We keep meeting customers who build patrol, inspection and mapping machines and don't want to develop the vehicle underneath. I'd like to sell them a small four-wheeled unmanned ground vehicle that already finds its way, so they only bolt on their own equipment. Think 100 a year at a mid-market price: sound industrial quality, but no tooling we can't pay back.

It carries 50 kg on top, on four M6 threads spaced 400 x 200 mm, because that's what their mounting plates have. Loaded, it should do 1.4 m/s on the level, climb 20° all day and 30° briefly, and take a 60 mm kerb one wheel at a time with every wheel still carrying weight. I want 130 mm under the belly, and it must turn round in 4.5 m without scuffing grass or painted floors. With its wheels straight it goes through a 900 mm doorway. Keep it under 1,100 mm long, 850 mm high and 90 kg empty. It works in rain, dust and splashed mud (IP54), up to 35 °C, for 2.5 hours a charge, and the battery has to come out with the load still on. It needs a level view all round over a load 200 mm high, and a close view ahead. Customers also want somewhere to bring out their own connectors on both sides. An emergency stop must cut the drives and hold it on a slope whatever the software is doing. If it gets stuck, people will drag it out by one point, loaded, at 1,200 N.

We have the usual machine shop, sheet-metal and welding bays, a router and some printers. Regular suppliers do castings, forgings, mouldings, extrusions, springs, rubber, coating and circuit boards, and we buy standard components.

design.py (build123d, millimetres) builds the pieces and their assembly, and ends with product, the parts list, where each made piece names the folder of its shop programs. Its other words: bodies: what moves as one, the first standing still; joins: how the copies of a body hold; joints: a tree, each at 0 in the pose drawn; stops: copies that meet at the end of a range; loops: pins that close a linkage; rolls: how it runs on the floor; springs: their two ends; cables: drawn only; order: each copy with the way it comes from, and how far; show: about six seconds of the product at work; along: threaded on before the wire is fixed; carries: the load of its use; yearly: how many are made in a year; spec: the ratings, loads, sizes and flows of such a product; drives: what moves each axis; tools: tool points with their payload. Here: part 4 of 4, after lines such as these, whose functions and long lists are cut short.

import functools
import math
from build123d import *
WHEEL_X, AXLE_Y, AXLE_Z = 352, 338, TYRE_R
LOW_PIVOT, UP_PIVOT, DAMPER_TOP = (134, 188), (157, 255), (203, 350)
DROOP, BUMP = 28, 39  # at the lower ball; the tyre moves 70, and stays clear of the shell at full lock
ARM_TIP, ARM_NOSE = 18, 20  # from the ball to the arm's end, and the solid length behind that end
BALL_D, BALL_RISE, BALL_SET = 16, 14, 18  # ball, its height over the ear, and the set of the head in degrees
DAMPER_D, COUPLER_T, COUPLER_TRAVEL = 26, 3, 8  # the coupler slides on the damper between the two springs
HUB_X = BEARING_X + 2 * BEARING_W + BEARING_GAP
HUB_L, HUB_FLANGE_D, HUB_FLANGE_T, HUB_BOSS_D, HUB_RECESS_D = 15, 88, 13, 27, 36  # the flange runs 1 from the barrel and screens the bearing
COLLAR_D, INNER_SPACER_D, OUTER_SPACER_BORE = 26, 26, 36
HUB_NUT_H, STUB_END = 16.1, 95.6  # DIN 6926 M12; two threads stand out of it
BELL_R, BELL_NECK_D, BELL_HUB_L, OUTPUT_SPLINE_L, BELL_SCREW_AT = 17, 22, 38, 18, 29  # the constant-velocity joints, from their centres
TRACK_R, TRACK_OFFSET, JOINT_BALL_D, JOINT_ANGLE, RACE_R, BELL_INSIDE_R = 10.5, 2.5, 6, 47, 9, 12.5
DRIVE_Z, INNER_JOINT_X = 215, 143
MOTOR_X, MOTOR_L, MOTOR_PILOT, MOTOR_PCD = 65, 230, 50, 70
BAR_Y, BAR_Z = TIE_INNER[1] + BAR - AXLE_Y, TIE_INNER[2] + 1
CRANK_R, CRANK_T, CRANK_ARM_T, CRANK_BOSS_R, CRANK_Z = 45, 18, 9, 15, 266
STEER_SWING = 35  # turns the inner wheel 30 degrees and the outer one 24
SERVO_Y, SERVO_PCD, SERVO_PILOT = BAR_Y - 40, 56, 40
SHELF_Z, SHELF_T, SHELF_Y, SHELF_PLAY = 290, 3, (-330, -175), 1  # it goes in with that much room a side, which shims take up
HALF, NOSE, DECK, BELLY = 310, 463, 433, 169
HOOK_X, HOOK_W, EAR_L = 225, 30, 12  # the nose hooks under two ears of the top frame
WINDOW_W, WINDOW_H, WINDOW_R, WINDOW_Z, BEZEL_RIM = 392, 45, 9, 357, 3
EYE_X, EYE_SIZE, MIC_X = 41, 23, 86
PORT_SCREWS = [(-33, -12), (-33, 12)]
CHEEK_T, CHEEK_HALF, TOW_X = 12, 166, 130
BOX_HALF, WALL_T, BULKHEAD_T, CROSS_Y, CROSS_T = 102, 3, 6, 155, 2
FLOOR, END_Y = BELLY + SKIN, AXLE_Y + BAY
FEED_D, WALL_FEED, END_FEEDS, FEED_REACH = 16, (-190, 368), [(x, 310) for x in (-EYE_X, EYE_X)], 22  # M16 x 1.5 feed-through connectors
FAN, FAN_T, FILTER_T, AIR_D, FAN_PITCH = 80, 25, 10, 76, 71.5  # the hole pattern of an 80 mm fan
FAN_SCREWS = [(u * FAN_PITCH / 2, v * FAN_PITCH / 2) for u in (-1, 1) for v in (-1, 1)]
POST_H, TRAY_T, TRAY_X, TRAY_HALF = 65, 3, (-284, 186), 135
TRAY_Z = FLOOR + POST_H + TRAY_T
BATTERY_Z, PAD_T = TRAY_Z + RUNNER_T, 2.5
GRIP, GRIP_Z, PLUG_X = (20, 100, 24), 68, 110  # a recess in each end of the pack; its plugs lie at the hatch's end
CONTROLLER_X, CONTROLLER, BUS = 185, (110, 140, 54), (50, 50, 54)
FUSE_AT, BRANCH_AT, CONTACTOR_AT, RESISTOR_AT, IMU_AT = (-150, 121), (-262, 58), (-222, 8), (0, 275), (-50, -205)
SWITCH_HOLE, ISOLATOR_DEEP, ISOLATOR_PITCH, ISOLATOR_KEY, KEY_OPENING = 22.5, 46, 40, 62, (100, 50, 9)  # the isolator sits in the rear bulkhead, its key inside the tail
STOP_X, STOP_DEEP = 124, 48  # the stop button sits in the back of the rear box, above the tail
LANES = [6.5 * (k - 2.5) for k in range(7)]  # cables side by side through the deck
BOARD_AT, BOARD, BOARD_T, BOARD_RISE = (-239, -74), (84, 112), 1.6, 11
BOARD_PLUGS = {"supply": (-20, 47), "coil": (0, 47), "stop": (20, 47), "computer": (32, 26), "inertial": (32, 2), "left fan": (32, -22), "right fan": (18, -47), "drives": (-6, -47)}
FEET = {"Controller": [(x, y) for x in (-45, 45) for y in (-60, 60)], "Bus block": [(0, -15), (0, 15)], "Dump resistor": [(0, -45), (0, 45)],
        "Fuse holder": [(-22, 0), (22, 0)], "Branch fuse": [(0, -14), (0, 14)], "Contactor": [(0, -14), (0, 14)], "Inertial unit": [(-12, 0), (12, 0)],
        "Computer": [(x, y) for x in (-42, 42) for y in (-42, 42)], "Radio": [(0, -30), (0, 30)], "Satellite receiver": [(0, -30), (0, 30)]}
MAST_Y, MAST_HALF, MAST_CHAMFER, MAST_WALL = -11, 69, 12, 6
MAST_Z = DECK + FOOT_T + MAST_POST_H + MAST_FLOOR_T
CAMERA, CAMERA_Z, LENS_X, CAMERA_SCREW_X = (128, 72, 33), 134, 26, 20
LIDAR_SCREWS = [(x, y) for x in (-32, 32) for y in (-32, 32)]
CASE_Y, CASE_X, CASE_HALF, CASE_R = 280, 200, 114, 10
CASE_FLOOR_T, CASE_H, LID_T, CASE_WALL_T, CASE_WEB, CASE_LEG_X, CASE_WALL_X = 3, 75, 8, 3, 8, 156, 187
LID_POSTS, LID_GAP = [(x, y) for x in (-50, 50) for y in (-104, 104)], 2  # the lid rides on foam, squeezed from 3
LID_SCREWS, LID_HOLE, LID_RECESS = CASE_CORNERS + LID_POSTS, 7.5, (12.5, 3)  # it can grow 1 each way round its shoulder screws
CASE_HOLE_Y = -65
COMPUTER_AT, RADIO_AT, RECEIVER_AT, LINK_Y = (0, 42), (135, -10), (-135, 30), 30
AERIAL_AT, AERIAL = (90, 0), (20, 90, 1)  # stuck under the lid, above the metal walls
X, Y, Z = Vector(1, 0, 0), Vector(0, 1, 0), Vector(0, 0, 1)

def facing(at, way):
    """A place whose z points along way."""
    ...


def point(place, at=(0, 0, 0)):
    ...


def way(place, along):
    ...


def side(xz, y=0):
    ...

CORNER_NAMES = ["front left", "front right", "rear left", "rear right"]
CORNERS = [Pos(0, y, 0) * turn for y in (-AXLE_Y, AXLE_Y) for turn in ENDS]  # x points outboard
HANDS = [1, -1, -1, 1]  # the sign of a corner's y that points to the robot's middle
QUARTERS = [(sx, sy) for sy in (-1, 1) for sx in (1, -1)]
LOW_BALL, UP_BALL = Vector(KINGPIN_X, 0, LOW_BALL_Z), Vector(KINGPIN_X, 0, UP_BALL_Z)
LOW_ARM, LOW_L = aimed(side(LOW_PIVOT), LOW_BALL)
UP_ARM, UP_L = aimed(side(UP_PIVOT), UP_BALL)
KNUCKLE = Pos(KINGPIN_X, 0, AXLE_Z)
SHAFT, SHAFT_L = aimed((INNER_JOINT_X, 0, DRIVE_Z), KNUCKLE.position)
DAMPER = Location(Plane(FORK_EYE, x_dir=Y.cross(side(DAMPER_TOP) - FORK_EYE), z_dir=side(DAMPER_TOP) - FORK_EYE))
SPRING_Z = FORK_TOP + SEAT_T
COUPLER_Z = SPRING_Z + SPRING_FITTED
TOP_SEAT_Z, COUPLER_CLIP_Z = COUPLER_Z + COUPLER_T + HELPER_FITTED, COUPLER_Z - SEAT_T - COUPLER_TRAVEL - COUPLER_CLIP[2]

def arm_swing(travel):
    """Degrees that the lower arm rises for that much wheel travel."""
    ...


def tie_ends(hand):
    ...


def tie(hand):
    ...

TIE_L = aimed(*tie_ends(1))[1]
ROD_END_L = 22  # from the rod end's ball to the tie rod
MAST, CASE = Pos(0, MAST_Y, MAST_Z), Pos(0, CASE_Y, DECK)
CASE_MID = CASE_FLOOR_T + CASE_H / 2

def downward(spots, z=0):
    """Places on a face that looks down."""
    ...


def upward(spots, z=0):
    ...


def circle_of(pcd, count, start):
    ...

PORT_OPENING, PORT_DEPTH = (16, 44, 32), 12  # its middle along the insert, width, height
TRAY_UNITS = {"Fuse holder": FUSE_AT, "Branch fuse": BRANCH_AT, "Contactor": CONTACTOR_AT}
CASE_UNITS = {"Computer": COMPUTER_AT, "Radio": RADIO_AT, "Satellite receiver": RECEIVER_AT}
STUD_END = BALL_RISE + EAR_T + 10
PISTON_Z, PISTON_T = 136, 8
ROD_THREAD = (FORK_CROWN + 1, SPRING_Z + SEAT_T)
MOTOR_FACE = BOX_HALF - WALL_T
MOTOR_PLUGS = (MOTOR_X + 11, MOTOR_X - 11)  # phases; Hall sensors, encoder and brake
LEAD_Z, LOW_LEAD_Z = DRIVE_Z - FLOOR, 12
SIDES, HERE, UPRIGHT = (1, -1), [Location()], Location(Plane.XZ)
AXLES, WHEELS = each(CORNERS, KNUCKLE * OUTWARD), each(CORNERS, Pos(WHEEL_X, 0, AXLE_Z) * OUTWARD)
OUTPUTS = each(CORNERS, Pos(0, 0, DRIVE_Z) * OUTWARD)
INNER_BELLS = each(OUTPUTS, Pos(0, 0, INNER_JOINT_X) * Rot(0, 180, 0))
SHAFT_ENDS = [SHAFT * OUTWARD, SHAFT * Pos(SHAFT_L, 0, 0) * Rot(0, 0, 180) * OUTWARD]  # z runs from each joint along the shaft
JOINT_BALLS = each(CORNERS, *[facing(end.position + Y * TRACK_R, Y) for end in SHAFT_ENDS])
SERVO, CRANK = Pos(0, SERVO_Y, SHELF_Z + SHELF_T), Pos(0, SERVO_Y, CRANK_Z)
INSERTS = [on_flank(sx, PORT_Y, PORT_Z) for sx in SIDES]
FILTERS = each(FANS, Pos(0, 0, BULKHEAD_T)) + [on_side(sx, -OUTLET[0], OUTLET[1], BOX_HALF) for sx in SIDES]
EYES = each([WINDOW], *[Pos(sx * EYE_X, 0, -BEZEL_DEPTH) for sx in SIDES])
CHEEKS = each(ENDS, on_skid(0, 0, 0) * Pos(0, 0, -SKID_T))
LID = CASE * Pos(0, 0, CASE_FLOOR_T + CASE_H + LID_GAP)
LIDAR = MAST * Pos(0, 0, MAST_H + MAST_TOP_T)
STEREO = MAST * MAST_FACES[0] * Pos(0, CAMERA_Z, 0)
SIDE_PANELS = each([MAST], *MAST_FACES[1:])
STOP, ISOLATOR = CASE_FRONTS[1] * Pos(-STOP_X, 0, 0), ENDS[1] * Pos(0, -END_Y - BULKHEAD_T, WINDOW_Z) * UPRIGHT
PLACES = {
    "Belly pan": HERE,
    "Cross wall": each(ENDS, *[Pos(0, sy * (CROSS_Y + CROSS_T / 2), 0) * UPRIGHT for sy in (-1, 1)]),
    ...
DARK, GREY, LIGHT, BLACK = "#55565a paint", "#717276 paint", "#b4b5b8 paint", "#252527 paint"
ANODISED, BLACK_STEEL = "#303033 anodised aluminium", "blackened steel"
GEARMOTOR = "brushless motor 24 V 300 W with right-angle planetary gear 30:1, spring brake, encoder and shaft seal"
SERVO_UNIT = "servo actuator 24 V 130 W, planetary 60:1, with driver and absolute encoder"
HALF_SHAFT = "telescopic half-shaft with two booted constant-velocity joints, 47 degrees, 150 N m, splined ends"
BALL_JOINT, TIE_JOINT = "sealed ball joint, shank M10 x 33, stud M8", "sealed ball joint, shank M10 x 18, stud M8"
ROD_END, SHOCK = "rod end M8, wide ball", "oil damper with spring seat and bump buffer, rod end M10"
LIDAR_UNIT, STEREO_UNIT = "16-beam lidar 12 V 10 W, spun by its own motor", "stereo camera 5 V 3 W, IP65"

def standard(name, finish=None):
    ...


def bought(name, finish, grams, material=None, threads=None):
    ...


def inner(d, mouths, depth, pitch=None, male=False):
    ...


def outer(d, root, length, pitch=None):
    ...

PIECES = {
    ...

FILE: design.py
    "Outer spacer": {"folder": "outer_spacer", "material": "aluminium 6061-T6", "finish": "aluminium"},
    "Hub": {"folder": "hub", "material": "aluminium 7075-T6", "finish": ANODISED},
    "Rim": {"folder": "rim", "material": "aluminium A356", "finish": BLACK},
    "Hub cap": {"folder": "hub_cap", "material": "acetal (POM)", "finish": "#2c2c2e plastic"},
    "Steering bar": {"folder": "steering_bar", "material": "aluminium 7075-T6", "finish": ANODISED},
    "Bar guide": {"folder": "bar_guide", "material": "acetal (POM)", "finish": "black plastic"},
    "Bar wiper": {"folder": "bar_wiper", "material": "rubber EPDM", "finish": "black rubber"},
    "Wiper plate": {"folder": "wiper_plate", "material": "aluminium 5052-H32", "finish": ANODISED},
    "Servo shelf": {"folder": "servo_shelf", "material": "aluminium 5052-H32", "finish": "aluminium"},
    "Bellcrank": {"folder": "bellcrank", "material": "aluminium 7075-T6", "finish": ANODISED},
    "Battery tray": {"folder": "battery_tray", "material": "aluminium 5052-H32", "finish": "aluminium"},
    "Battery guide": {"folder": "battery_guide", "material": "acetal (POM)", "finish": "white plastic"},
    "Battery clamp": {"folder": "battery_clamp", "material": "aluminium 5052-H32", "finish": "aluminium"},
    "Clamp pad": {"folder": "clamp_pad", "material": "rubber EPDM", "finish": "black rubber"},
    "Safety board": {"folder": "safety_board", "material": "FR4", "finish": "green"},
    "Mast foot": {"folder": "mast_foot", "material": "aluminium 6061-T6", "finish": GREY},
    "Mast column": {"folder": "mast_column", "material": "aluminium 6061-T6", "finish": DARK},
    "Mast post": {"folder": "mast_post", "material": "aluminium 6061-T6", "finish": ANODISED},
    "Mast floor": {"folder": "mast_floor", "material": "aluminium 5052-H32", "finish": DARK},
    "Mast housing": {"folder": "mast_housing", "material": "aluminium 6063-T6", "finish": GREY},
    "Mast top": {"folder": "mast_top", "material": "aluminium 6061-T6", "finish": GREY},
    "Mast side panel": {"folder": "mast_side_panel", "material": "aluminium 5052-H32", "finish": GREY},
    "Vent mesh": {"folder": "vent_mesh", "material": "aluminium 5052-H32", "finish": BLACK},
    "Mast front panel": {"folder": "mast_front_panel", "material": "aluminium 5052-H32", "finish": GREY},
    "Box floor": {"folder": "box_floor", "material": "aluminium 5052-H32", "finish": GREY},
    "Box end": {"folder": "box_end", "material": "aluminium 6061-T6", "finish": GREY},
    "Box wall": {"folder": "box_wall", "material": "aluminium 5052-H32", "finish": DARK},
    "Box strap": {"folder": "box_strap", "material": "aluminium 5052-H32", "finish": DARK},
    "Box panel": {"folder": "box_panel", "material": "aluminium 5052-H32", "finish": DARK},
    "Box side panel": {"folder": "box_side_panel", "material": "aluminium 5052-H32", "finish": GREY},
    "Connector frame": {"folder": "connector_frame", "material": "aluminium 6061-T6", "finish": GREY},
    "Connector blank": {"folder": "connector_blank", "material": "aluminium 5052-H32", "finish": GREY},
    "Box lid": {"folder": "box_lid", "material": "ASA", "finish": "#717276 plastic"},
    "Helper spring": {"folder": "helper_spring", "material": "spring steel", "finish": BLACK},
    "Spring coupler": {"folder": "spring_coupler", "material": "aluminium 6061-T6", "finish": ANODISED},
    "Rear bulkhead": {"folder": "rear_bulkhead", "material": "aluminium 5052-H32", "finish": BLACK},
    "Front battery guide": {"folder": "front_battery_guide", "material": "acetal (POM)", "finish": "white plastic"},
    "Clamp shoe": {"folder": "clamp_shoe", "material": "ASA", "finish": "#3c3d40 plastic"},
    "Box rear wall": {"folder": "box_rear_wall", "material": "aluminium 5052-H32", "finish": DARK},
    "Lid gasket": {"folder": "lid_gasket", "material": "foam", "finish": "black foam"},
    "Deck spacer": bought("aluminium spacer 8 x 4.3 x 2.5", "aluminium", 0.25, "aluminium 6061-T6"),
    "Deck screw": standard("ISO10642 M4x12"),
    "Deck nut": standard("CLINCH M6"),
    "Feed-through": bought("panel feed-through connector with keyed M12 sockets, thread M16 x 1.5, IP67", "nickel", 25, threads=outer(FEED_D, Pos(), 11, 1.5)),
    "Power feed-through": bought("panel feed-through connector M12 L-coded, 63 V 16 A, thread M16 x 1.5, IP67", "nickel", 25, threads=outer(FEED_D, Pos(), 11, 1.5)),
    "Feed-through nut": bought("panel nut M16 x 1.5", "nickel", 3, threads=inner(FEED_D, [Pos(0, 0, 3)], 3, 1.5)),
    "Mast cable entry": bought("split cable entry frame for 2 leads with plugs, IP66", "black plastic", 40),
    "Box cable entry": bought("split cable entry frame for 7 leads with plugs, IP66", "black plastic", 40),
    "Entry screw": standard("ISO7380 M4x25"),
    "Entry nut": standard("CLINCH M4"),
    "Box spacer": bought("aluminium spacer 10 x 6.4 x 3", "aluminium", 0.4, "aluminium 6061-T6"),
    "Shell screw": standard("ISO7380 M4x10", BLACK_STEEL),
    "Shell nut": standard("CLINCH M4"),
    "Chin screw": standard("ISO7380 M4x8"),
    "Bracket screw": standard("ISO7380 M5x10"),
    "Fan": bought("fan 80 x 80 x 25 with brass inserts, 12 V 4 W, 100 m3/h, IP55", "black plastic", 85, threads=inner(4, upward(FAN_SCREWS), FAN_T)),
    "Air filter": bought("louvred filter grille 80 x 80 with gasket, IP54 with its mat", "black plastic", 23),
    "Filter mat": bought("water-repellent filter mat 77 x 77 x 6", "black foam", 2, "foam"),
    "Fan screw": standard("ISO7380 M4x25"),
    "Outlet screw": standard("ISO7380 M4x16"),
    "Outlet nut": standard("CLINCH M4"),
    "Cover screw": standard("ISO7380 M4x10", BLACK_STEEL),
    "Cover nut": standard("CLINCH M4"),
    "Payload screw": standard("ISO4026 M6x10", "stainless steel"),
    "Sealing washer": standard("NYLON M5"),
    "Hatch screw": standard("ISO7380 M5x10", BLACK_STEEL),
    "Breather": bought("breather vent M12 x 1.5 with rain cap", "black plastic", 5, threads=outer(12, Pos(), 9, 1.5)),
    "Breather nut": standard("ISO4035 M12x1.5"),
    "Service socket": bought("sealed Ethernet panel socket with brass inserts", "black plastic", 35, threads=inner(4, upward(PORT_SCREWS), 6)),
    "Charging socket": bought("sealed charging socket 30 V 15 A with brass inserts", "black plastic", 35, threads=inner(4, upward(PORT_SCREWS), 6)),
    "Socket screw": standard("ISO7380 M4x16"),
    "Front camera": bought("USB camera module 5 V 1 W, IP67", "#45464a plastic", 30),
    "Front camera screw": standard("ISO4762 M3x10"),
    "Stop button": bought("latching emergency stop switch 22 mm, 24 V 10 A, IP67", "#c0281e plastic", 60, threads=outer(22, Pos(), 16, 1)),
    "Isolator": bought("battery isolator switch 48 V 150 A, 22 mm bush with panel seal, IP67, terminal boots", "#c0281e plastic", 170, threads=outer(22, Pos(0, 0, 9), 9 + BULKHEAD_T, 1)),
    "Panel nut": bought("panel nut M22 x 1", "black plastic", 3, threads=inner(22, [Pos(0, 0, 6)], 6, 1)),
    "Cheek screw": standard("ISO10642 M5x20"),
    "Skid screw": standard("ISO7380 M5x16", BLACK_STEEL),
    "Hitch screw": standard("ISO7380 M5x10", BLACK_STEEL),
    "Gearmotor": bought(GEARMOTOR, "#3a3b3e paint", 2750, threads=inner(5, [facing((MOTOR_FACE, y, z), X) for y, z in circle_of(MOTOR_PCD, 4, 45)], 12)),
    "Gear output": bought(GEARMOTOR, "steel", 180, "steel"),
    "Motor screw": standard("ISO4762 M5x12"),
    "Inner joint": bought(HALF_SHAFT, BLACK_STEEL, 130, "steel", inner(5, [facing((0, -COLLAR_D / 2, BELL_SCREW_AT), -Y)], 5)),
    "Outer joint": bought(HALF_SHAFT, BLACK_STEEL, 235, "steel", outer(12, Pos(0, 0, STUB_END), STUB_END - HUB_X - HUB_L + 1.5)),
    "Joint ball": bought(HALF_SHAFT, "steel", 0.9, "steel"),
    "Joint cage": bought(HALF_SHAFT, "steel", 0.5, "steel"),
    "Joint boot": bought(HALF_SHAFT, "black rubber", 10, "rubber CR"),
    "Joint screw": standard("ISO4026 M5x5"),
    "Shaft sleeve": bought(HALF_SHAFT, BLACK_STEEL, 140, "steel"),
    "Shaft spline": bought(HALF_SHAFT, BLACK_STEEL, 105, "steel"),
    "Bush": bought("flanged polymer bush 12 x 14 x 9", "#3a3a3a plastic", 1, "acetal (POM)"),
    "Pivot bolt": standard("ISO4762 M8x100"),
    "Fork bolt": standard("ISO4762 M8x90"),
    "Pivot shim": bought("shim washer 8.4 x 20 x 0.5", "stainless steel", 1, "stainless steel 304"),
    "Washer": standard("ISO7089 M8"),
    "Pivot nut": standard("ISO7040 M8"),
    "Ball joint": bought(BALL_JOINT, BLACK_STEEL, 55, "steel", outer(10, facing((-ARM_TIP, 0, 0), X), ARM_NOSE + 13)),
    "Ball stud": bought(BALL_JOINT, "steel", 28, "steel", outer(8, Pos(0, 0, -BALL_RISE - 6), STUD_END - BALL_RISE - 6)),
    "Shank nut": standard("ISO7040 M10"),
    "Stud nut": standard("ISO7040 M8"),
    "Damper body": bought(SHOCK, BLACK_STEEL, 210, "steel"),
    "Damper rod": bought(SHOCK, "chrome", 85, "steel", outer(10, Pos(0, 0, ROD_THREAD[1]), ROD_THREAD[1] - ROD_THREAD[0])),
    "Coupler circlip": {**bought("external circlip SW 26, without lugs", BLACK_STEEL, 1.1, "spring steel"), "flexible": True},
    "Tie joint": bought(TIE_JOINT, BLACK_STEEL, 45, "steel", outer(10, facing((-ARM_TIP, 0, 0), X), 18)),
    "Tie stud": bought(TIE_JOINT, "steel", 28, "steel", outer(8, Pos(0, 0, -BALL_RISE - 6), STUD_END - BALL_RISE - 6)),
    "Rod end": bought(ROD_END, "steel", 28, "steel", outer(8, facing((14, 0, 0), -X), ROD_END_L + 4)),
    "Rod end ball": bought(ROD_END, "steel", 14, "steel"),
    "Toe locknut": standard("ISO4035 M8"),
    "Steering bolt": standard("ISO4762 M8x45"),
    "Toe bolt": standard("ISO4762 M8x35"),
    "Rod end nut": standard("ISO7040 M8"),
    "Shield screw": standard("ISO7380 M4x10", BLACK_STEEL),
    "Bearing outer": standard("BEARING 6004"),
    "Bearing inner": standard("BEARING 6004"),
    "Circlip": {**bought("internal circlip DIN 472 42", BLACK_STEEL, 5, "spring steel"), "flexible": True},
    "Cap ring": standard("ORING 40x2"),
    "Hub nut": bought("flanged locknut DIN 6926 M12", "zinc steel", 22, "steel", inner(12, [Pos(0, 0, HUB_NUT_H)], HUB_NUT_H)),
    "Tyre": bought("tubeless chevron tyre 300 x 115, 6.5 inch bead", "#1d1d1f rubber", 1700, "rubber NR"),
    "Tyre valve": bought("screw-in tyre valve M8 x 1 with O-ring recess and cap", BLACK_STEEL, 8, "steel", outer(8, Pos(), 6, 1)),
    "Valve ring": standard("ORING 8x1.5"),
    "Wheel bolt": standard("ISO4762 M8x16", BLACK_STEEL),
    "Guide screw": standard("ISO7380 M4x20"),
    "Guide nut": standard("CLINCH M4"),
    "Shelf nut": standard("CLINCH M5"),
    "Shelf screw": standard("ISO7380 M5x10"),
    "Shelf shim": bought("shim washer 5.3 x 15 x 1", "stainless steel", 1.2, "stainless steel 304"),
    "Servo": bought(SERVO_UNIT, "#3a3b3e paint", 1150, threads=inner(5, downward(circle_of(SERVO_PCD, 4, 45)), 10)),
    "Servo output": bought(SERVO_UNIT, "steel", 115, "steel"),
    "Servo screw": standard("ISO4762 M5x12"),
    "Crank screw": standard("ISO4026 M5x8"),
    "Roller": bought("cam follower KR16, stud M6", "steel", 19, "steel", outer(6, Pos(0, 0, 16), 8)),
    "Roller nut": standard("ISO4032 M6"),
    "Controller": bought("dual brushless motor controller 24 V, 2 x 40 A, CAN, brake outputs", "#26272a paint", 650, threads=inner(4, downward(FEET["Controller"]), 9)),
    "Bus block": bought("two-pole distribution block 150 A, its ways fused at 70 A, 70 A and 15 A", "#8a8d92 plastic", 180, threads=inner(4, downward(FEET["Bus block"]), 9)),
    "Dump resistor": bought("braking resistor 2 ohm, 200 W on a plate, aluminium case with thermal switch", "aluminium", 190, threads=inner(4, downward(FEET["Dump resistor"]), 9)),
    "Floor screw": standard("ISO7380 M4x10"),
    "Tray post": bought("hexagon spacer M5 x 65", "aluminium", 12, "aluminium 6061-T6", inner(5, [Pos(0, 0, POST_H)], POST_H)),
    "Post screw": standard("ISO7380 M5x12"),
    "Sill spacer": bought("aluminium spacer 10 x 5.3 x 3", "aluminium", 0.4, "aluminium 6061-T6"),
    "Battery guide screw": standard("ISO7380 M5x30"),
    "Battery": bought("LiFePO4 battery 25.6 V 30 Ah, 100 A, 150 A for 30 s, with protection board, thermistor, fused charging port and pull strap", "#27415f plastic", 7600),
    "Clamp screw": standard("ISO4762 M5x10"),
    "Clamp nut": standard("CLINCH M5"),
    "Fuse holder": bought("fuse holder with slow 125 A fuse", "black plastic", 70, threads=inner(4, downward(FEET["Fuse holder"]), 9)),
    "Branch fuse": bought("blade fuse holder with 7.5 A fuse", "black plastic", 20, threads=inner(4, downward(FEET["Branch fuse"]), 9)),
    "Contactor": bought("contactor 150 A with precharge, coil 24 V", "black plastic", 230, threads=inner(4, downward(FEET["Contactor"]), 9)),
    "Inertial unit": bought("inertial sensor 5 V, CAN", "#d9731a paint", 50, threads=inner(4, downward(FEET["Inertial unit"]), 9)),
    "Unit screw": standard("ISO7380 M4x10"),
    "Standoff": standard("STANDOFF M3x14"),
    "Board screw": standard("ISO7380 M3x8"),
    "Mast floor screw": standard("ISO10642 M4x12"),
    "Mast bolt": standard("ISO4762 M6x45"),
    "Mast top screw": standard("ISO10642 M4x20"),
    "Panel screw": standard("ISO7380 M4x6", BLACK_STEEL),
    "Camera case": bought(STEREO_UNIT, GREY, 330, threads=inner(4, downward([(sx * CAMERA_SCREW_X, 0) for sx in SIDES]), 9)),
    "Camera face": bought(STEREO_UNIT, "#2b2b2e plastic", 20),
    "Camera lens": bought(STEREO_UNIT, "#15121c plastic", 10, "glass"),
    "Camera screw": standard("ISO4762 M4x12"),
    "Lidar base": bought(LIDAR_UNIT, "#8b8c90 paint", 430, threads=inner(4, downward(LIDAR_SCREWS), 10)),
    "Lidar rotor": bought(LIDAR_UNIT, "aluminium", 140),
    "Lidar head": bought(LIDAR_UNIT, "black plastic", 210),
    "Lidar window": bought(LIDAR_UNIT, "#060608 plastic", 50, "PC"),
    "Lidar cap": bought(LIDAR_UNIT, "#8b8c90 paint", 170),
    "Lidar screw": standard("ISO4762 M4x16"),
    "Box floor screw": standard("ISO10642 M4x10"),
    "Box bolt": standard("ISO4762 M6x14"),
    "Box wall screw": standard("ISO7380 M4x12", BLACK_STEEL),
    "Box panel screw": standard("ISO7380 M5x10"),
    "Box panel nut": standard("CLINCH M5"),
    "Box side screw": standard("ISO7380 M4x8", BLACK_STEEL),
    "Frame screw": standard("ISO7380 M4x16"),
    "Frame plug": bought("blanking plug 12 mm", "black rubber", 1, "rubber EPDM"),
    "Blank screw": standard("ISO7380 M3x8", BLACK_STEEL),
    "Lid screw": bought("low-head shoulder screw M4 x 8, shoulder 5.5 x 7", BLACK_STEEL, 3, "steel", outer(4, Pos(0, 0, LID_RECESS[1] - LID_T - LID_GAP), 8)),
    "Lid post": bought("hexagon spacer M4 x 75", "aluminium", 7, "aluminium 6061-T6", inner(4, [Pos(0, 0, CASE_H)], CASE_H)),
    "Aerial": bought("flat self-adhesive aerial 2.4 GHz with lead and plug", "black plastic", 5),
    "Computer": bought("sealed fanless computer 24 V 25 W, with 12 V and 5 V outputs", "#26272a paint", 720, threads=inner(4, downward(FEET["Computer"]), 9)),
    "Radio": bought("sealed data radio 2.4 GHz with aerial socket, 5 V 4 W", "#d8d8d8 plastic", 170, threads=inner(4, downward(FEET["Radio"]), 9)),
    "Satellite receiver": bought("sealed satellite receiver with patch aerial, 5 V 1 W", "#d8d8d8 plastic", 160, threads=inner(4, downward(FEET["Satellite receiver"]), 9)),
}


def named(name, *which):
    """Copies of a piece by their index; all of them if none is given."""
    return [f"{name}-{k + 1}" for k in which or range(len(PLACES[name]))]


def share(name, k, *which, parts=4):
    """The indices of a piece's copies in corner k (or, of two parts, on side k)."""
    count = len(PLACES[name]) // parts
    return [k * count + i for i in which or range(count)]


def own(name, k, *which):
    return named(name, *share(name, k, *which))


def knuckle_of(k):
    return f"{'Left' if HANDS[k] > 0 else 'Right'} knuckle-{k // 2 + 1}"


# ================================================================ motion
BODIES = {"hull": []}
JOINTS, LOOPS, STOPS, SPRINGS, DRIVES = [], [], [], [], []


def joint(name, kind, on, moves, place, axis, **more):
    JOINTS.append({"name": name, "type": kind, "on": on, "moves": moves, "at": point(place), "axis": way(place, axis), **more})


def loop(first, second, place, axis, **more):
    LOOPS.append({"between": [first, second], "at": point(place), "axis": way(place, axis), **more})


BODIES["bellcrank"] = ["Servo output-1", "Bellcrank-1", "Crank screw-1", "Roller-1", "Roller nut-1"]
BODIES["steering bar"] = ["Steering bar-1", *named("Steering bolt"), *named("Rod end ball", 0, 1), *named("Rod end nut", 0, 1)]
BODIES["lidar rotor"] = ["Lidar rotor-1", "Lidar head-1"]
joint("steering", "hinge", "hull", "bellcrank", CRANK, Z, range=[-STEER_SWING, STEER_SWING])
joint("steering bar", "slide", "hull", "steering bar", PLACES["Steering bar"][0], X)
loop("bellcrank", "steering bar", PLACES["Roller"][0] * Pos(0, 0, BAR_Z - CRANK_Z), Z, type="slot", along=Y)
LOOPS[-1]["between"].reverse()
joint("lidar", "hinge", "hull", "lidar rotor", LIDAR, Z)
DRIVES.append({"joint": "steering", "by": ["Servo-1", "Servo output-1"], "rated": 25, "peak": 45, "speed": 80, "brake": False})  # 0.48 N m x 60 x 0.9 at 6.5 A; peak 12 A
DRIVES.append({"joint": "lidar", "by": ["Lidar base-1", "Lidar rotor-1"], "rated": 0.02, "peak": 0.05, "speed": 3600, "brake": False})

for k, (at, corner, hand) in enumerate(zip(CORNER_NAMES, CORNERS, HANDS)):
    lower, upper, knuckle, rod, damper, piston, coupler, wheel, output, sleeve, spline = (f"{at} {body}" for body in (
        "lower arm", "upper arm", "knuckle", "tie rod", "damper", "damper rod", "spring coupler", "wheel", "gear output", "shaft sleeve", "shaft spline"))
    whole = lambda *names: [copy for name in names for copy in own(name, k)]
    BODIES[lower] = [*whole("Lower arm", "Fork sleeve", "Fork bolt"), *own("Bush", k, 0, 1), *own("Washer", k, 3), *own("Pivot nut", k, 3), *own("Ball joint", k, 0), *own("Shank nut", k, 0)]
    BODIES[upper] = [*whole("Upper arm"), *own("Bush", k, 2, 3), *own("Ball joint", k, 1), *own("Shank nut", k, 1)]
    BODIES[knuckle] = [knuckle_of(k), *whole("Ball stud", "Tie stud", "Stud nut", "Dust shield", "Shield screw", "Bearing outer", "Outer spacer", "Circlip")]
    BODIES[rod] = whole("Tie rod", "Tie joint", "Rod end", "Toe locknut")
    BODIES[damper], BODIES[coupler] = whole("Damper body", "Coupler circlip"), whole("Spring coupler")
    BODIES[piston] = [*whole("Damper rod", "Damper fork", "Spring seat"), *own("Bush", k, 4, 5)]
    BODIES[wheel] = whole("Outer joint", "Hub", "Hub nut", "Bearing inner", "Inner spacer", "Rim", "Tyre", "Tyre valve", "Valve ring", "Wheel bolt", "Cap ring", "Hub cap")
    BODIES[output] = whole("Gear output", "Inner joint", "Joint screw")
    BODIES[sleeve], BODIES[spline] = whole("Shaft sleeve") + own("Joint boot", k, 0), whole("Shaft spline") + own("Joint boot", k, 1)

    travel = [round(arm_swing(-DROOP), 2), round(arm_swing(BUMP), 2)]
    joint(f"{at} suspension", "hinge", "hull", lower, corner * LOW_ARM, -Y, range=travel, after={coupler: COUPLER_TRAVEL})  # the helper opens before full droop
    joint(upper, "hinge", "hull", upper, corner * UP_ARM, -Y)
    joint(knuckle, "ball", lower, knuckle, corner * Pos(LOW_BALL), Z)
    loop(upper, knuckle, corner * Pos(UP_BALL), Z, type="ball")
    joint(rod, "ball", knuckle, rod, corner * tie(hand) * Pos(TIE_L, 0, 0), X)
    loop(rod, "steering bar" if k < 2 else "hull", corner * Pos(tie_ends(hand)[0]), Y, type="ball")
    joint(damper, "hinge", "hull", damper, corner * Pos(side(DAMPER_TOP)), Y)
    joint(piston, "slide", damper, piston, corner * DAMPER * Pos(0, 0, PISTON_Z), Z)
    loop(piston, lower, corner * DAMPER, Y)
    STOPS += [{"joint": f"{at} suspension", "at": end, "between": whole("Damper rod", "Damper body")} for end in travel]
    joint(coupler, "slide", damper, coupler, corner * DAMPER * Pos(0, 0, COUPLER_Z), -Z, range=[0, COUPLER_TRAVEL])
    STOPS += [{"joint": coupler, "at": end, "between": whole("Spring coupler", other)} for end, other in ((0, "Damper body"), (COUPLER_TRAVEL, "Coupler circlip"))]
    SPRINGS += [{"copy": f"{name}-{k + 1}", "from": [below, point(corner * DAMPER, (0, 0, start))], "to": [above, point(corner * DAMPER, (0, 0, end))]}
                for name, below, start, above, end in (("Spring", piston, SPRING_Z, coupler, COUPLER_Z), ("Helper spring", coupler, COUPLER_Z + COUPLER_T, damper, TOP_SEAT_Z))]

    joint(wheel, "hinge", knuckle, wheel, Pos(point(WHEELS[k])), X)
    joint(output, "hinge", "hull", output, Pos(point(OUTPUTS[k], (0, 0, MOTOR_FACE))), X)
    joint(sleeve, "ball", output, sleeve, corner * SHAFT, X)
    joint(spline, "slide", sleeve, spline, corner * SHAFT * Pos(SHAFT_L / 2, 0, 0), X)
    loop(spline, wheel, corner * KNUCKLE, X, type="ball")
    for i, (end, race, race_place, shaft) in enumerate((("inner", output, INNER_BELLS[k], sleeve), ("outer", wheel, AXLES[k], spline))):
        ball, cage, shaft_place = f"{at} {end} ball", f"{at} {end} cage", corner * SHAFT_ENDS[i]
        BODIES[ball], BODIES[cage] = own("Joint ball", k, i), own("Joint cage", k, i)
        for rider, track, place in ((ball, race, race_place), (cage, shaft, shaft_place)):  # two tracks, offset alike, keep the ball in the plane that halves the joint's angle
            joint(rider, "hinge", track, rider, place * Pos(0, 0, TRACK_OFFSET), Y)
        loop(ball, cage, JOINT_BALLS[2 * k + i], Z, type="ball")
    DRIVES.append({"joint": wheel, "by": whole("Gearmotor", "Gear output"), "rated": 25, "peak": 50, "speed": 600, "brake": True})  # 0.95 N m x 30 x 0.88 at 15 A; peak 30 A

# ================================================================ joins
END_PLATES = ["Bulkhead-1", "Rear bulkhead-1"]
WELDS = [(f"Cross wall-{k + 1}", other) for k in range(4) for other in ("Belly pan-1", f"Hatch frame-{k // 2 + 1}", "Top frame-1")]  # TIG fillets
WELDS += [(f"Cross wall-{wall + 1}", other) for wall, corner, lug in ((0, 0, 0), (3, 1, 2), (1, 2, 1), (2, 3, 3))
          for other in (f"{('Front', 'Rear')[corner // 2]} axle wall-{corner % 2 + 1}", f"Arch gusset-{corner + 1}", f"Hatch lug-{lug + 1}")]
WELDS += [(f"{('Front', 'Rear')[k // 2]} axle wall-{k % 2 + 1}", other) for k in range(4)
          for other in ("Belly pan-1", "Top frame-1", END_PLATES[k // 2], f"Pivot bracket-{k + 1}", f"Arch gusset-{k + 1}", *[f"Toe lug-{k - 1}"] * (k > 1))]
WELDS += [(END_PLATES[k], other) for k in range(2) for other in ("Belly pan-1", "Top frame-1", *named("Nose rib", 2 * k, 2 * k + 1))]
WELDS += [(bracket, "Top frame-1") for bracket in named("Pivot bracket")]
WELDS += [*zip(named("Arch gusset"), named("Pivot bracket")), *zip(named("Arch gusset", 2, 3), named("Toe lug"))]
WELDS += [(frame, other) for frame in named("Hatch frame") for other in ("Belly pan-1", "Top frame-1")]
CLINCHED = {"Deck nut": named("Deck plate"), "Entry nut": named("Deck plate"), "Standoff": named("Battery tray"), "Clamp nut": named("Battery tray"), "Shell nut": named("Shell bracket"),
            "Cover nut": named("Hatch frame"), "Guide nut": named("Front axle wall"), "Outlet nut": named("Rear axle wall"), "Shelf nut": named("Servo shelf"), "Box panel nut": ["Box wall-1", "Box rear wall-1"]}
PRESSED = [(copy, sheets[i * len(sheets) // len(PLACES[name])]) for name, sheets in CLINCHED.items() for i, copy in enumerate(named(name))]
# The bushes are sold 0.05 over their seat and the plugs 0.5, and both are drawn as they sit. Tyres are levered on and seated by air
PRESSED += [(bush, f"{('Lower arm', 'Upper arm', 'Damper fork')[i % 6 // 2]}-{i // 6 + 1}") for i, bush in enumerate(named("Bush"))]
PRESSED += [*zip(named("Hub cap"), named("Cap ring")), *zip(named("Tyre"), named("Rim")), *[(plug, f"Connector frame-{i // 2 + 1}") for i, plug in enumerate(named("Frame plug"))]]
BONDED = [("Bezel-1", "Front shell-1"), ("Window-1", "Bezel-1"), *[(insert, "Front shell-1") for insert in named("Shoulder insert")],
          *zip(named("Hatch gasket"), named("Hatch frame")), *zip(named("Vent mesh"), named("Mast side panel")), ("Clamp pad-1", "Battery clamp-1"), ("Clamp shoe-1", "Battery clamp-2"),
          *zip(named("Upper cup"), named("Hatch")), *zip(named("Lower cup"), named("Hatch")), *zip(named("Hatch stiffener"), named("Hatch")),
          *[(hook, "Front shell-1") for hook in named("Shell hook")], ("Lid gasket-1", "Box lid-1"), ("Aerial-1", "Box lid-1")]
# Screws without a locknut are set with thread locker, and pivot bolts are tightened to 15 N m. Screws through the tub's skin, the motors' flanges
# and the bar's guides are bedded in sealant. Neither locker nor sealant is drawn
JOINS = [[a, b, how] for how, pairs in (("weld", WELDS), ("press", PRESSED), ("glue", BONDED)) for a, b in pairs]


# ================================================================ order of assembly
def come(copies, origin, travel):
    return [{"put": copies, "from": origin, "travel": travel}]


def along(copies, *moves):
    return [{"put": copies, "path": list(moves)}]


def put(name, *which, axis=Z, travel=60):
    """Copies that come in along an axis of their own: a step for each direction."""
    steps = {}
    for k in which or range(len(PLACES[name])):
        steps.setdefault(tuple(round(v, 4) + 0 for v in way(PLACES[name][k], axis)), []).append(f"{name}-{k + 1}")
    return [{"put": copies, "from": origin, "travel": travel} for origin, copies in steps.items()]


def singly(name, origin, travel):
    return [step for copy in named(name) for step in come([copy], origin, travel)]


def group(name, *steps):
    return [{"group": name, "steps": [step for some in steps for step in some]}]

def with_nuts(sheet, nuts, travel):
    """A left and a right sheet that are lowered into the tub with their clinch nuts pressed in."""
    return [step for k, copy in enumerate(named(sheet)) for step in group(f"{copy} with nuts", put(sheet, k), put(nuts, *share(nuts, k, parts=2))) + come([f"@{copy} with nuts"], Z, travel)]


def corner_steps(k):
    corner, hand, at = CORNERS[k], HANDS[k], CORNER_NAMES[k]
    out, up_damper = way(corner, X), way(corner * DAMPER, Z)
    fit = lambda name, *which, **how: put(name, *share(name, k, *which), **how)
    bearing = lambda i: come(own("Bearing outer", k, i) + own("Bearing inner", k, i), out, 80)
    shaft = [copy for name in ("Inner joint", "Outer joint", "Joint ball", "Joint cage", "Joint boot", "Shaft sleeve", "Shaft spline") for copy in own(name, k)]
    tipped = {"at": point(corner * KNUCKLE, (15, 0, 0)), "axis": way(corner, Y), "angle": 7}  # so the outer joint passes over the lower ball joint
    half_shaft = [{"put": shaft, "turn": tipped, "path": [-out * 12, -out * 18 + Z * 8, -out * 100 + Z * 12]}]
    arms = [group(f"{at} {name.lower()}", fit(name), fit("Bush", 2 * i, 2 * i + 1, travel=20)) for i, name in enumerate(("Lower arm", "Upper arm"))]
    strut = group(f"{at} coil-over", come(own("Damper body", k) + own("Damper rod", k), Z, 50), *[fit(name, axis=-Z, travel=130) for name in ("Helper spring", "Spring coupler", "Coupler circlip", "Spring")],
                  fit("Spring seat", axis=-Z), fit("Damper fork", axis=-Z), fit("Bush", 4, 5, travel=20), fit("Damper spacer", travel=40), fit("Pivot sleeve", 4, 5, travel=40))
    link = group(f"{at} tie rod", fit("Tie rod"), come(own("Tie joint", k) + own("Tie stud", k), way(corner * tie(hand), X), 30),
                 group(f"{at} rod end", come(own("Rod end", k) + own("Rod end ball", k), Z, 30), fit("Toe locknut", axis=-Z)), come([f"@{at} rod end"], way(corner * tie(hand), -X), 30))
    return [*group(f"{at} corner", come([knuckle_of(k)], Z, 50), along(own("Ball joint", k, 0) + own("Ball stud", k, 0), Z * 23, -out * 80), fit("Stud nut", 0, travel=20),
                   come(own("Ball joint", k, 1) + own("Ball stud", k, 1), Z, 40), along(own("Stud nut", k, 1), -Z * 14, -out * 40), half_shaft,
                   bearing(0), fit("Inner spacer", travel=80), fit("Outer spacer", travel=80), bearing(1), fit("Circlip"), fit("Dust shield", travel=80), fit("Shield screw"),
                   fit("Hub"), fit("Hub nut"), fit("Cap ring", travel=10),
                   arms[0], come([f"@{at} lower arm"], way(corner * LOW_ARM, -X), 40), fit("Shank nut", 0, travel=20),
                   arms[1], come([f"@{at} upper arm"], way(corner * UP_ARM, -X), 40), fit("Shank nut", 1, travel=20), fit("Pivot sleeve", 0, 1, 2, 3, travel=40),
                   strut, come([f"@{at} coil-over"], up_damper, 130), fit("Fork sleeve", travel=90), fit("Washer", 3), fit("Fork bolt", travel=100), fit("Pivot nut", 3, travel=20)),
            *come([f"@{at} corner"], out, 140), *fit("Joint screw", travel=30), *come(own("Pivot shim", k), out, 40), *fit("Washer", 0, 1, 2), *fit("Pivot bolt", travel=120),
            *fit("Pivot nut", 0, 1, 2, travel=16),
            *link, *come([f"@{at} tie rod"], Z, 40), *come(own("Rod end nut", k), -Z, 180), *put("Steering bolt" if k < 2 else "Toe bolt", k % 2, travel=45),
            *fit("Stud nut", 2, travel=20)]


def bracket_steps(k):
    """A shell bracket with its nuts."""
    return group(f"bracket {k + 1}", put("Shell bracket", k), put("Shell nut", 2 * k, 2 * k + 1)) + come([f"@bracket {k + 1}"], way(PLACES["Shell bracket"][k], -X), 60)


ORDER = [
    # the tub
    *put("Belly pan"), *with_nuts("Front axle wall", "Guide nut", 280), *with_nuts("Rear axle wall", "Outlet nut", 280), *put("Bulkhead"), *put("Rear bulkhead"),
    *singly("Cross wall", Z, 280), *singly("Hatch lug", Z, 200), *with_nuts("Hatch frame", "Cover nut", 230),
    *put("Pivot bracket", axis=X), *put("Toe lug", axis=X), *singly("Arch gusset", Z, 170), *put("Nose rib", axis=-Y), *put("Top frame"),
    # drives and steering
    *[step for k in range(4) for step in along(own("Gearmotor", k) + own("Gear output", k), way(CORNERS[k], -X) * 50, way(CORNERS[k], Y * HANDS[k]) * 10, Z * 280)],
    *put("Motor screw"),
    *put("Steering bar", axis=X, travel=300), *put("Bar guide", travel=70), *put("Bar wiper", travel=70), *put("Wiper plate", travel=70), *put("Guide screw"),
    *group("steering drive", put("Servo shelf"), put("Shelf nut", travel=10), come(["Servo-1", "Servo output-1"], Z, 40), put("Servo screw"),
           group("bellcrank", put("Bellcrank"), put("Roller", axis=-Z), put("Roller nut")), come(["@bellcrank"], -Z, 30), put("Crank screw"), put("Inertial unit"), put("Unit screw", 6, 7)),
    *along(["@steering drive"], Z * 16, Y * 240, Z * 200), *[step for k, sx in enumerate(SIDES) for step in along(named("Shelf shim", 2 * k, 2 * k + 1), Z * 20, X * -sx * 30, Z * 120)],
    *put("Shelf screw"),
    *[step for k in range(4) for step in corner_steps(k)],
    # electrics
    *put("Controller", travel=280), *put("Bus block", travel=280), *put("Dump resistor", travel=280), *put("Floor screw"), *put("Tray post", *range(6), travel=280),
    *along(named("Tray post", 6, 7), Z * 60, X * 40, Z * 220), *put("Post screw", *range(8)),
    *group("tray", put("Battery tray"), put("Standoff", axis=-Z), put("Clamp nut"), *[put(name) for name in TRAY_UNITS], put("Unit screw", *range(6)), put("Safety board"), put("Board screw")),
    *along(["@tray"], Z * 40, X * 54, Z * 200), *along(named("Post screw", 8, 9), Z * 100, X * 40, Z * 120), *put("Sill spacer"),
    *along(["Battery guide-1", "Front battery guide-1"], Z * 60, -X * 64, Z * 160), *put("Battery guide screw"),
    *[step for k, pad in enumerate(("Clamp pad", "Clamp shoe")) for step in group(f"clamp {k + 1}", put("Battery clamp", k), put(pad, axis=-Z))],
    *come(["@clamp 2"], Z, 220), *put("Clamp screw", 2, 3), *put("Battery", axis=X, travel=480), *along(["@clamp 1"], Z * 6, X * 200), *put("Clamp screw", 0, 1),
    # deck and skin
    *put("Cheek plate"), *put("Cheek screw"), *put("Skid plate", axis=-Y), *put("Left skid rail", axis=-Y), *put("Right skid rail", axis=-Y), *put("Skid screw"), *put("Hitch screw"),
    *along(["Chin-1"], Z * 100, -Y * (EAR_L + 1), Z * 80), *come(["Chin-2"], Z, 170), *put("Chin screw"), *put("Feed-through", travel=30), *put("Power feed-through", travel=30),
    *[step for k, sx in enumerate(SIDES) for step in along(named("Feed-through nut", k), -X * sx * 30, Z * 100)],
    *[step for k, sx in enumerate(SIDES) for step in along(named("Fan", k), X * sx * 12, Y * 20, Z * 100)],
    *[step for k in range(4) for step in group(f"filter {k + 1}", put("Air filter", k), put("Filter mat", k, axis=-Z)) + come([f"@filter {k + 1}"], way(FILTERS[k], Z), 20)],
    *put("Fan screw"), *put("Outlet screw"), *along(["Isolator-1"], -Y * 90, Z * 100), *put("Panel nut", 1),
    *[step for k in range(4) for step in bracket_steps(k)], *put("Bracket screw"),
    *group("gasket", put("Deck gasket"), put("Deck spacer")), *come(["@gasket"], Z, 40), *group("deck", put("Deck plate"), put("Deck nut"), put("Entry nut")), *come(["@deck"], Z, 40), *put("Deck screw"),
    *put("Mast cable entry"), *put("Box cable entry"), *put("Entry screw"), *put("Centre cover", travel=80), *put("Cover screw"), *put("Payload screw"),
    *group("nose", put("Front shell"), come(named("Shell hook"), -Z, 30), put("Bezel", axis=-Z), put("Window"), put("Front camera", axis=-Z), put("Front camera screw"), put("Shoulder insert", axis=-Z),
           put("Service socket", axis=-Z), put("Charging socket", axis=-Z), put("Socket screw")),
    *along(["@nose"], -Y * EAR_L, Z * 150), *put("Rear shell", travel=150), *put("Shell screw"), *put("Box spacer"),
    *put("Hatch gasket"), *[step for k, sx in enumerate(SIDES) for step in group(f"hatch {k + 1}", put("Hatch", k), put("Hatch stiffener", k, axis=-Z), put("Upper cup", k), put("Lower cup", k), put("Breather", k), put("Breather nut", k))
                            + come([f"@hatch {k + 1}"], X * sx, 40)],
    *put("Sealing washer"), *put("Hatch screw"),
    # mast
    *put("Mast foot"), *put("Mast column"), *put("Mast post"),
    *group("mast", put("Mast housing"), put("Mast floor", axis=-Z), put("Mast floor screw"), come(["Camera case-1", "Camera face-1", *named("Camera lens")], -Y, 40), put("Camera screw", travel=20)),
    *come(["@mast"], Z, 40), *put("Mast bolt", travel=200),
    *group("lidar", put("Mast top"), come(["Lidar base-1", "Lidar rotor-1", "Lidar head-1", "Lidar window-1", "Lidar cap-1"], Z, 40), put("Lidar screw")), *come(["@lidar"], Z, 40), *put("Mast top screw", travel=120),
    *[step for k in range(3) for step in group(f"mast panel {k + 1}", put("Mast side panel", k), put("Vent mesh", k, axis=-Z)) + come([f"@mast panel {k + 1}"], way(SIDE_PANELS[k], Z), 30)],
    *put("Mast front panel"), *put("Panel screw", travel=20),
    # rear box
    *group("rear box", put("Box floor"), put("Box end", axis=Y), *[put(name) for name in CASE_UNITS], put("Lid post"), put("Box floor screw"), put("Box wall"), put("Box panel nut", *range(4), travel=10),
           group("rear wall", put("Box rear wall"), put("Box panel nut", *range(4, 8), travel=10), put("Stop button"), put("Panel nut", 0)),
           come(["@rear wall"], Y, 60), put("Box strap"), put("Box wall screw"),
           put("Box panel"), put("Box panel screw"), put("Box side panel"), put("Box side screw"), put("Connector blank"), put("Blank screw"), put("Connector frame"), put("Frame screw"), put("Frame plug")),
    *come(["@rear box"], Z, 40), *put("Box bolt", travel=100), *group("lid", put("Box lid"), put("Lid gasket", axis=-Z), put("Aerial", axis=-Z)), *come(["@lid"], Z, 40), *put("Lid screw"),
    # wheels
    *[step for k, at in enumerate(CORNER_NAMES) for step in group(f"{at} wheel", put("Rim", k), put("Valve ring", k, travel=20), put("Tyre valve", k, travel=20), come(own("Tyre", k), way(CORNERS[k], X), 120))
      + come([f"@{at} wheel"], way(CORNERS[k], X), 120)],
    *put("Wheel bolt"), *put("Hub cap"),
]


# ================================================================ cables
def lead(d, colour, *points):
    """A cable in the hull along straight runs, with bends of a little over three diameters."""
    spots = [Vector(p) for p in points]
    ways = [(b - a).normalized() for a, b in zip(spots, spots[1:])]
    through = [(spots[0], ways[0])]
    for spot, before, after in zip(spots[1:], ways, ways[1:]):
        back = max(3.5 * d * math.tan(math.acos(min(before.dot(after), 1)) / 2), 3)
        through += [(spot - before * back, before), (spot + after * back, after)]
    return {"d": d, "finish": f"{colour} rubber", "through": [["hull", *pair] for pair in [*through, (spots[-1], ways[-1])]]}


def plug(name, z=TRAY_Z + BOARD_RISE + BOARD_T, dx=0):
    return BOARD_AT[0] + BOARD_PLUGS[name][0] + dx, BOARD_AT[1] + BOARD_PLUGS[name][1], z


MAIN_D, ISOLATOR_Y, FEED_X = 8.5, END_Y + BULKHEAD_T - ISOLATOR_DEEP, BOX_HALF - FEED_REACH
CHARGE_D, CHARGE_X, CHARGE_Y = 7.5, -40, -127  # the charging lead, and where it rises from the pack's plug
RUN_Z, HIGH_Z, GAP_Y, RISER_Y, COMPUTER_Z = 394, 406, 146, CASE_Y + CASE_HOLE_Y, DECK + CASE_FLOOR_T + 32
TERMINAL_X, MOTOR_END, PLUG_Z, SERVO_PLUG = CONTROLLER_X - CONTROLLER[0] / 2 - 5, AXLE_Y - MOTOR_L, BATTERY_Z + 87, (SERVO_Y + 37, SHELF_Z + SHELF_T + 76)


def to_computer(lane):
    return [(LANES[lane], RISER_Y, RUN_Z), (LANES[lane], RISER_Y, COMPUTER_Z), (LANES[lane], CASE_Y + COMPUTER_AT[1] - 61, COMPUTER_Z)]


def to_fan(sx, name):
    y = plug(name)[1]
    return [plug(name), plug(name, HIGH_Z), (sx * 66, y, HIGH_Z), (sx * 66, FAN_T - END_Y, HIGH_Z)]


def camera_loop(eye, sx):
    """From a front camera to the bulkhead, with slack to lift the nose off."""
    x, z = sx * EYE_X, END_FEEDS[0][1]
    return [point(eye, (0, 0, -20)), (x, -410, WINDOW_Z), (sx * 170, -410, WINDOW_Z), (sx * 170, -425, z), (x, -425, z), (x, -END_Y - BULKHEAD_T - FEED_REACH, z)]


def socket_loop(k):
    """From a shoulder socket to the axle wall, with the same slack."""
    sx, (y, z) = SIDES[k], WALL_FEED
    return [point(INSERTS[k], (PORT_OPENING[0], 0, -PORT_DEPTH - 22)), (sx * 235, y, z), (sx * 235, y - 80, z), (sx * 160, y - 80, z), (sx * 160, y, z), (sx * (BOX_HALF + FEED_REACH), y, z)]


def on_fuse(v, z):
    return BRANCH_AT[0], BRANCH_AT[1] + v, TRAY_Z + z


def in_case(x, y, z):
    return point(CASE, (x, y, z))


# Rails
#   25.6 V, 70 A, 135 A peak   battery (150 A for 30 s) > 125 A fuse > isolator > contactor (both 150 A) > bus block, in 16 mm2 silicone cable;
#                 from the block through 70 A to each controller (10 mm2, 60 A peak) and through 15 A to the servo (2.5 mm2, 12 A peak)
#   25.6 V, 5 A   the contactor's input > 7.5 A branch fuse beside it > safety board (1.5 mm2) and its 5 A fuse > computer (1.8 A with the lidar, cameras, radio and receiver that it feeds),
#                 and through the stop button (two cores) to the contactor's coil (0.2 A) and, beside CAN, to the controllers' brake outputs (1.1 A)
#   12 V, 3 A     safety board > both fans (0.7 A) and the 5 V regulator
#   5 V, 0.15 A   safety board > its CAN transceiver, the 3.3 V of its microcontroller, and the inertial unit
#   29.2 V, 15 A  charging socket > power feed-through (16 A) > the pack's own fused charging port, in 2 x 2.5 mm2
# Each wheel motor has a phase cable (3 x 4 mm2, 30 A peak) and one for its Hall sensors, encoder and brake, from the controller on its side.
# The stop button opens coil and brake supply: the drives lose their power and the brakes close. CAN runs computer > board > right controller > left controller > servo.
# The fans draw 70 m3/h from the nose and its grilles, and blow it past motors, controllers and battery to the tail: the drives' 490 W of loss at rated torque warm it by 21 K.
# Each lead ends in a keyed plug or a lug and is tied to adhesive bases every 150 mm; ties are not drawn
CABLES = [
    lead(MAIN_D, "red", (PLUG_X - 22, 97, PLUG_Z), (-62, 97, PLUG_Z), (-62, FUSE_AT[1], TRAY_Z + 17), (FUSE_AT[0] + 37, FUSE_AT[1], TRAY_Z + 17)),
    lead(MAIN_D, "red", (FUSE_AT[0] - 37, FUSE_AT[1], TRAY_Z + 17), (-218, FUSE_AT[1], TRAY_Z + 17), (-218, 135, 335), (-60, 135, 335), (ISOLATOR_PITCH / 2, 200, 335),
         (ISOLATOR_PITCH / 2, 270, WINDOW_Z), (ISOLATOR_PITCH / 2, ISOLATOR_Y, WINDOW_Z)),
    lead(MAIN_D, "red", (-ISOLATOR_PITCH / 2, ISOLATOR_Y, WINDOW_Z), (-ISOLATOR_PITCH / 2, 112, WINDOW_Z), (-231, 112, WINDOW_Z), (-231, 17, WINDOW_Z), (-231, 17, TRAY_Z + 61)),
    lead(MAIN_D, "red", (-211, 17, TRAY_Z + 61), (-211, 17, 384), (-10, GAP_Y, 384), (-10, GAP_Y, DRIVE_Z), (-10, 30, DRIVE_Z)),
    lead(MAIN_D, "black", (PLUG_X + 10, 103, PLUG_Z), (PLUG_X + 10, GAP_Y, PLUG_Z), (10, GAP_Y, PLUG_Z), (10, GAP_Y, DRIVE_Z), (10, 30, DRIVE_Z)),
    *[lead(6, colour, (sx * 30, y, DRIVE_Z), (sx * TERMINAL_X, y, DRIVE_Z)) for sx in SIDES for y, colour in ((6, "red"), (-6, "black"))],
    *[lead(4, colour, (x, -30, DRIVE_Z), (x, -164, DRIVE_Z), (x, -164, SERVO_PLUG[1]), (x, *SERVO_PLUG)) for x, colour in ((-10, "red"), (10, "black"))],
    *[lead(d, colour, (sx * x, sy * MOTOR_END, DRIVE_Z), (sx * x, sy * y, DRIVE_Z), (sx * TERMINAL_X, sy * y, DRIVE_Z))
      for sx, sy in QUARTERS for d, colour, x, y in ((8, "orange", MOTOR_PLUGS[0], 46), (6, "grey", MOTOR_PLUGS[1], 24))],
    lead(5, "black", (0, RESISTOR_AT[1] - 65, FLOOR + LOW_LEAD_Z), (0, 58, FLOOR + LOW_LEAD_Z), (TERMINAL_X, 58, FLOOR + LOW_LEAD_Z)),
    lead(3, "red", (CONTACTOR_AT[0] - 28, CONTACTOR_AT[1], TRAY_Z + 45), (BRANCH_AT[0], CONTACTOR_AT[1], TRAY_Z + 45), on_fuse(-10, 45), on_fuse(-10, 29)),
    lead(3, "red", on_fuse(10, 29), on_fuse(10, 65), plug("supply", TRAY_Z + 65, -2), plug("supply", dx=-2)),
    lead(3, "black", plug("supply", dx=2), plug("supply", 375, 2), (PLUG_X + 14, 97, 375), (PLUG_X + 14, 97, PLUG_Z + 11)),
    lead(3.5, "grey", plug("coil"), plug("coil", 330), (-222, -4, 330), (-222, -4, TRAY_Z + 61)),
    lead(5, "yellow", plug("stop"), plug("stop", HIGH_Z), (LANES[6], 120, HIGH_Z), (LANES[6], 170, RUN_Z), (LANES[6], RISER_Y, RUN_Z), in_case(LANES[6], CASE_HOLE_Y, CASE_MID),
         in_case(STOP_X, CASE_HOLE_Y, CASE_MID), point(STOP, (0, 0, -STOP_DEEP))),
    lead(5, "violet", plug("drives"), plug("drives", 295), (-CONTROLLER_X, -GAP_Y, 295), (-CONTROLLER_X, -GAP_Y, FLOOR + 30), (-CONTROLLER_X, -75, FLOOR + 30)),
    lead(5, "violet", (-TERMINAL_X, -58, FLOOR + LOW_LEAD_Z), (TERMINAL_X, -58, FLOOR + LOW_LEAD_Z)),
    lead(5, "violet", (CONTROLLER_X, -75, FLOOR + 30), (CONTROLLER_X, -GAP_Y, FLOOR + 30), (CONTROLLER_X, -GAP_Y, SERVO_PLUG[1]), (0, -GAP_Y, SERVO_PLUG[1]), (0, *SERVO_PLUG)),
    lead(4, "violet", plug("inertial"), plug("inertial", 380), (IMU_AT[0], -130, 380), (IMU_AT[0], -130, SHELF_Z + 16), (IMU_AT[0], IMU_AT[1] + 24, SHELF_Z + 16)),
    lead(4, "black", *to_fan(1, "left fan")),
    lead(4, "black", *to_fan(-1, "right fan")),
    lead(CHARGE_D, "red", (PLUG_X, -100, BATTERY_Z + 62), (PLUG_X, CHARGE_Y, BATTERY_Z + 62), (CHARGE_X, CHARGE_Y, BATTERY_Z + 62), (CHARGE_X, CHARGE_Y, WALL_FEED[1]),
         (CHARGE_X, *WALL_FEED), (-FEED_X, *WALL_FEED)),
    *[lead(d, colour, *socket_loop(k)) for k, (d, colour) in enumerate(((5, "blue"), (CHARGE_D, "red")))],
    lead(5, "violet", plug("computer"), plug("computer", RUN_Z), (LANES[0], -48, RUN_Z), *to_computer(0)),
    *[lead(5, "blue", *camera_loop(eye, sx)) for eye, sx in zip(EYES, SIDES)],
    *[lead(5, "blue", (x, FEED_REACH - END_Y - BULKHEAD_T, z), (x, -335, z), (x, -335, RUN_Z), (x, -130, RUN_Z), (LANES[lane], -70, RUN_Z), *to_computer(lane)) for (x, z), lane in zip(END_FEEDS, (1, 4))],
    lead(5, "blue", point(STEREO, (LANES[2], 0, -12)), (LANES[2], MAST_Y, MAST_Z + CAMERA_Z), (LANES[2], MAST_Y, RUN_Z), *to_computer(2)),
    lead(5, "blue", point(LIDAR, (LANES[3], 0, -12)), (LANES[3], MAST_Y, RUN_Z), *to_computer(3)),
    lead(5, "blue", (FEED_X, *WALL_FEED), (60, *WALL_FEED), (60, -130, 378), (60, -60, RUN_Z), (LANES[5], 40, RUN_Z), *to_computer(5)),
    *[lead(4, "blue", in_case(sx * 61, LINK_Y, CASE_FLOOR_T + 18), in_case(sx * (RADIO_AT[0] - 37), LINK_Y, CASE_FLOOR_T + 18)) for sx in SIDES],
    lead(3, "black", in_case(RADIO_AT[0] + 15, RADIO_AT[1], CASE_FLOOR_T + 39), in_case(RADIO_AT[0] + 15, RADIO_AT[1], 62), in_case(RADIO_AT[0] + 15, 80, 62), in_case(AERIAL_AT[0], 80, 62),
         in_case(*AERIAL_AT, 62), point(LID, (*AERIAL_AT, -AERIAL[2]))),
]


def pose(wheels, steering, front_left, front_right, lidar):
    rises = dict(zip(CORNER_NAMES, (front_left, front_right, front_right, front_left)))
    return {"steering": steering, "lidar": lidar, **{f"{at} wheel": wheels for at in rises}, **{f"{at} suspension": rise for at, rise in rises.items()}}


product = {
    "name": "Four-wheeled unmanned ground vehicle",
    "yearly": 100,
    "pieces": PIECES,
    "bodies": BODIES,
    "joins": JOINS,
    "joints": JOINTS,
    "loops": LOOPS,
    "stops": STOPS,
    "springs": SPRINGS,
    "drives": DRIVES,
    "rolls": {"along": [0, -1, 0], "wheels": [[f"{at} wheel", f"Tyre-{k + 1}"] for k, at in enumerate(CORNER_NAMES)], "driven_by": "front left wheel"},
    "tools": [{"on": "Centre cover-1", "at": [0, 0, DECK], "payload_kg": 50}],  # the payload is spread over the deck round the mast
    "carries": [{"on": ["Centre cover-1"], "newtons": 490}],
    "cables": CABLES,
    "order": ORDER,
    "show": [
        {"move": pose(200, 0, 0, 0, 720), "seconds": 1.3},
        {"move": pose(290, STEER_SWING, 0, 0, 1080), "seconds": 0.8},
        {"move": pose(430, -STEER_SWING, 0, 0, 1620), "seconds": 1.2},
        {"move": pose(510, 0, 0, 0, 1980), "seconds": 0.7},
        {"move": pose(510, 0, 12, 0, 2340), "seconds": 0.6},
        {"move": pose(510, 0, 0, 12, 2700), "seconds": 0.6},
        {"move": pose(0, 0, 0, 0, 3240), "seconds": 1.5},
    ],
    "spec": {
        "size": [818, 976, 744],
        "grams": 70000,
        "volts": 25.6,
        "loads": [{"on": "Cheek plate-1", "newtons": 1200, "way": -Y, "at": point(CHEEKS[0], (TOW_X, -55, -CHEEK_T / 2))}],  # towed by one eye, with its payload
    },
}
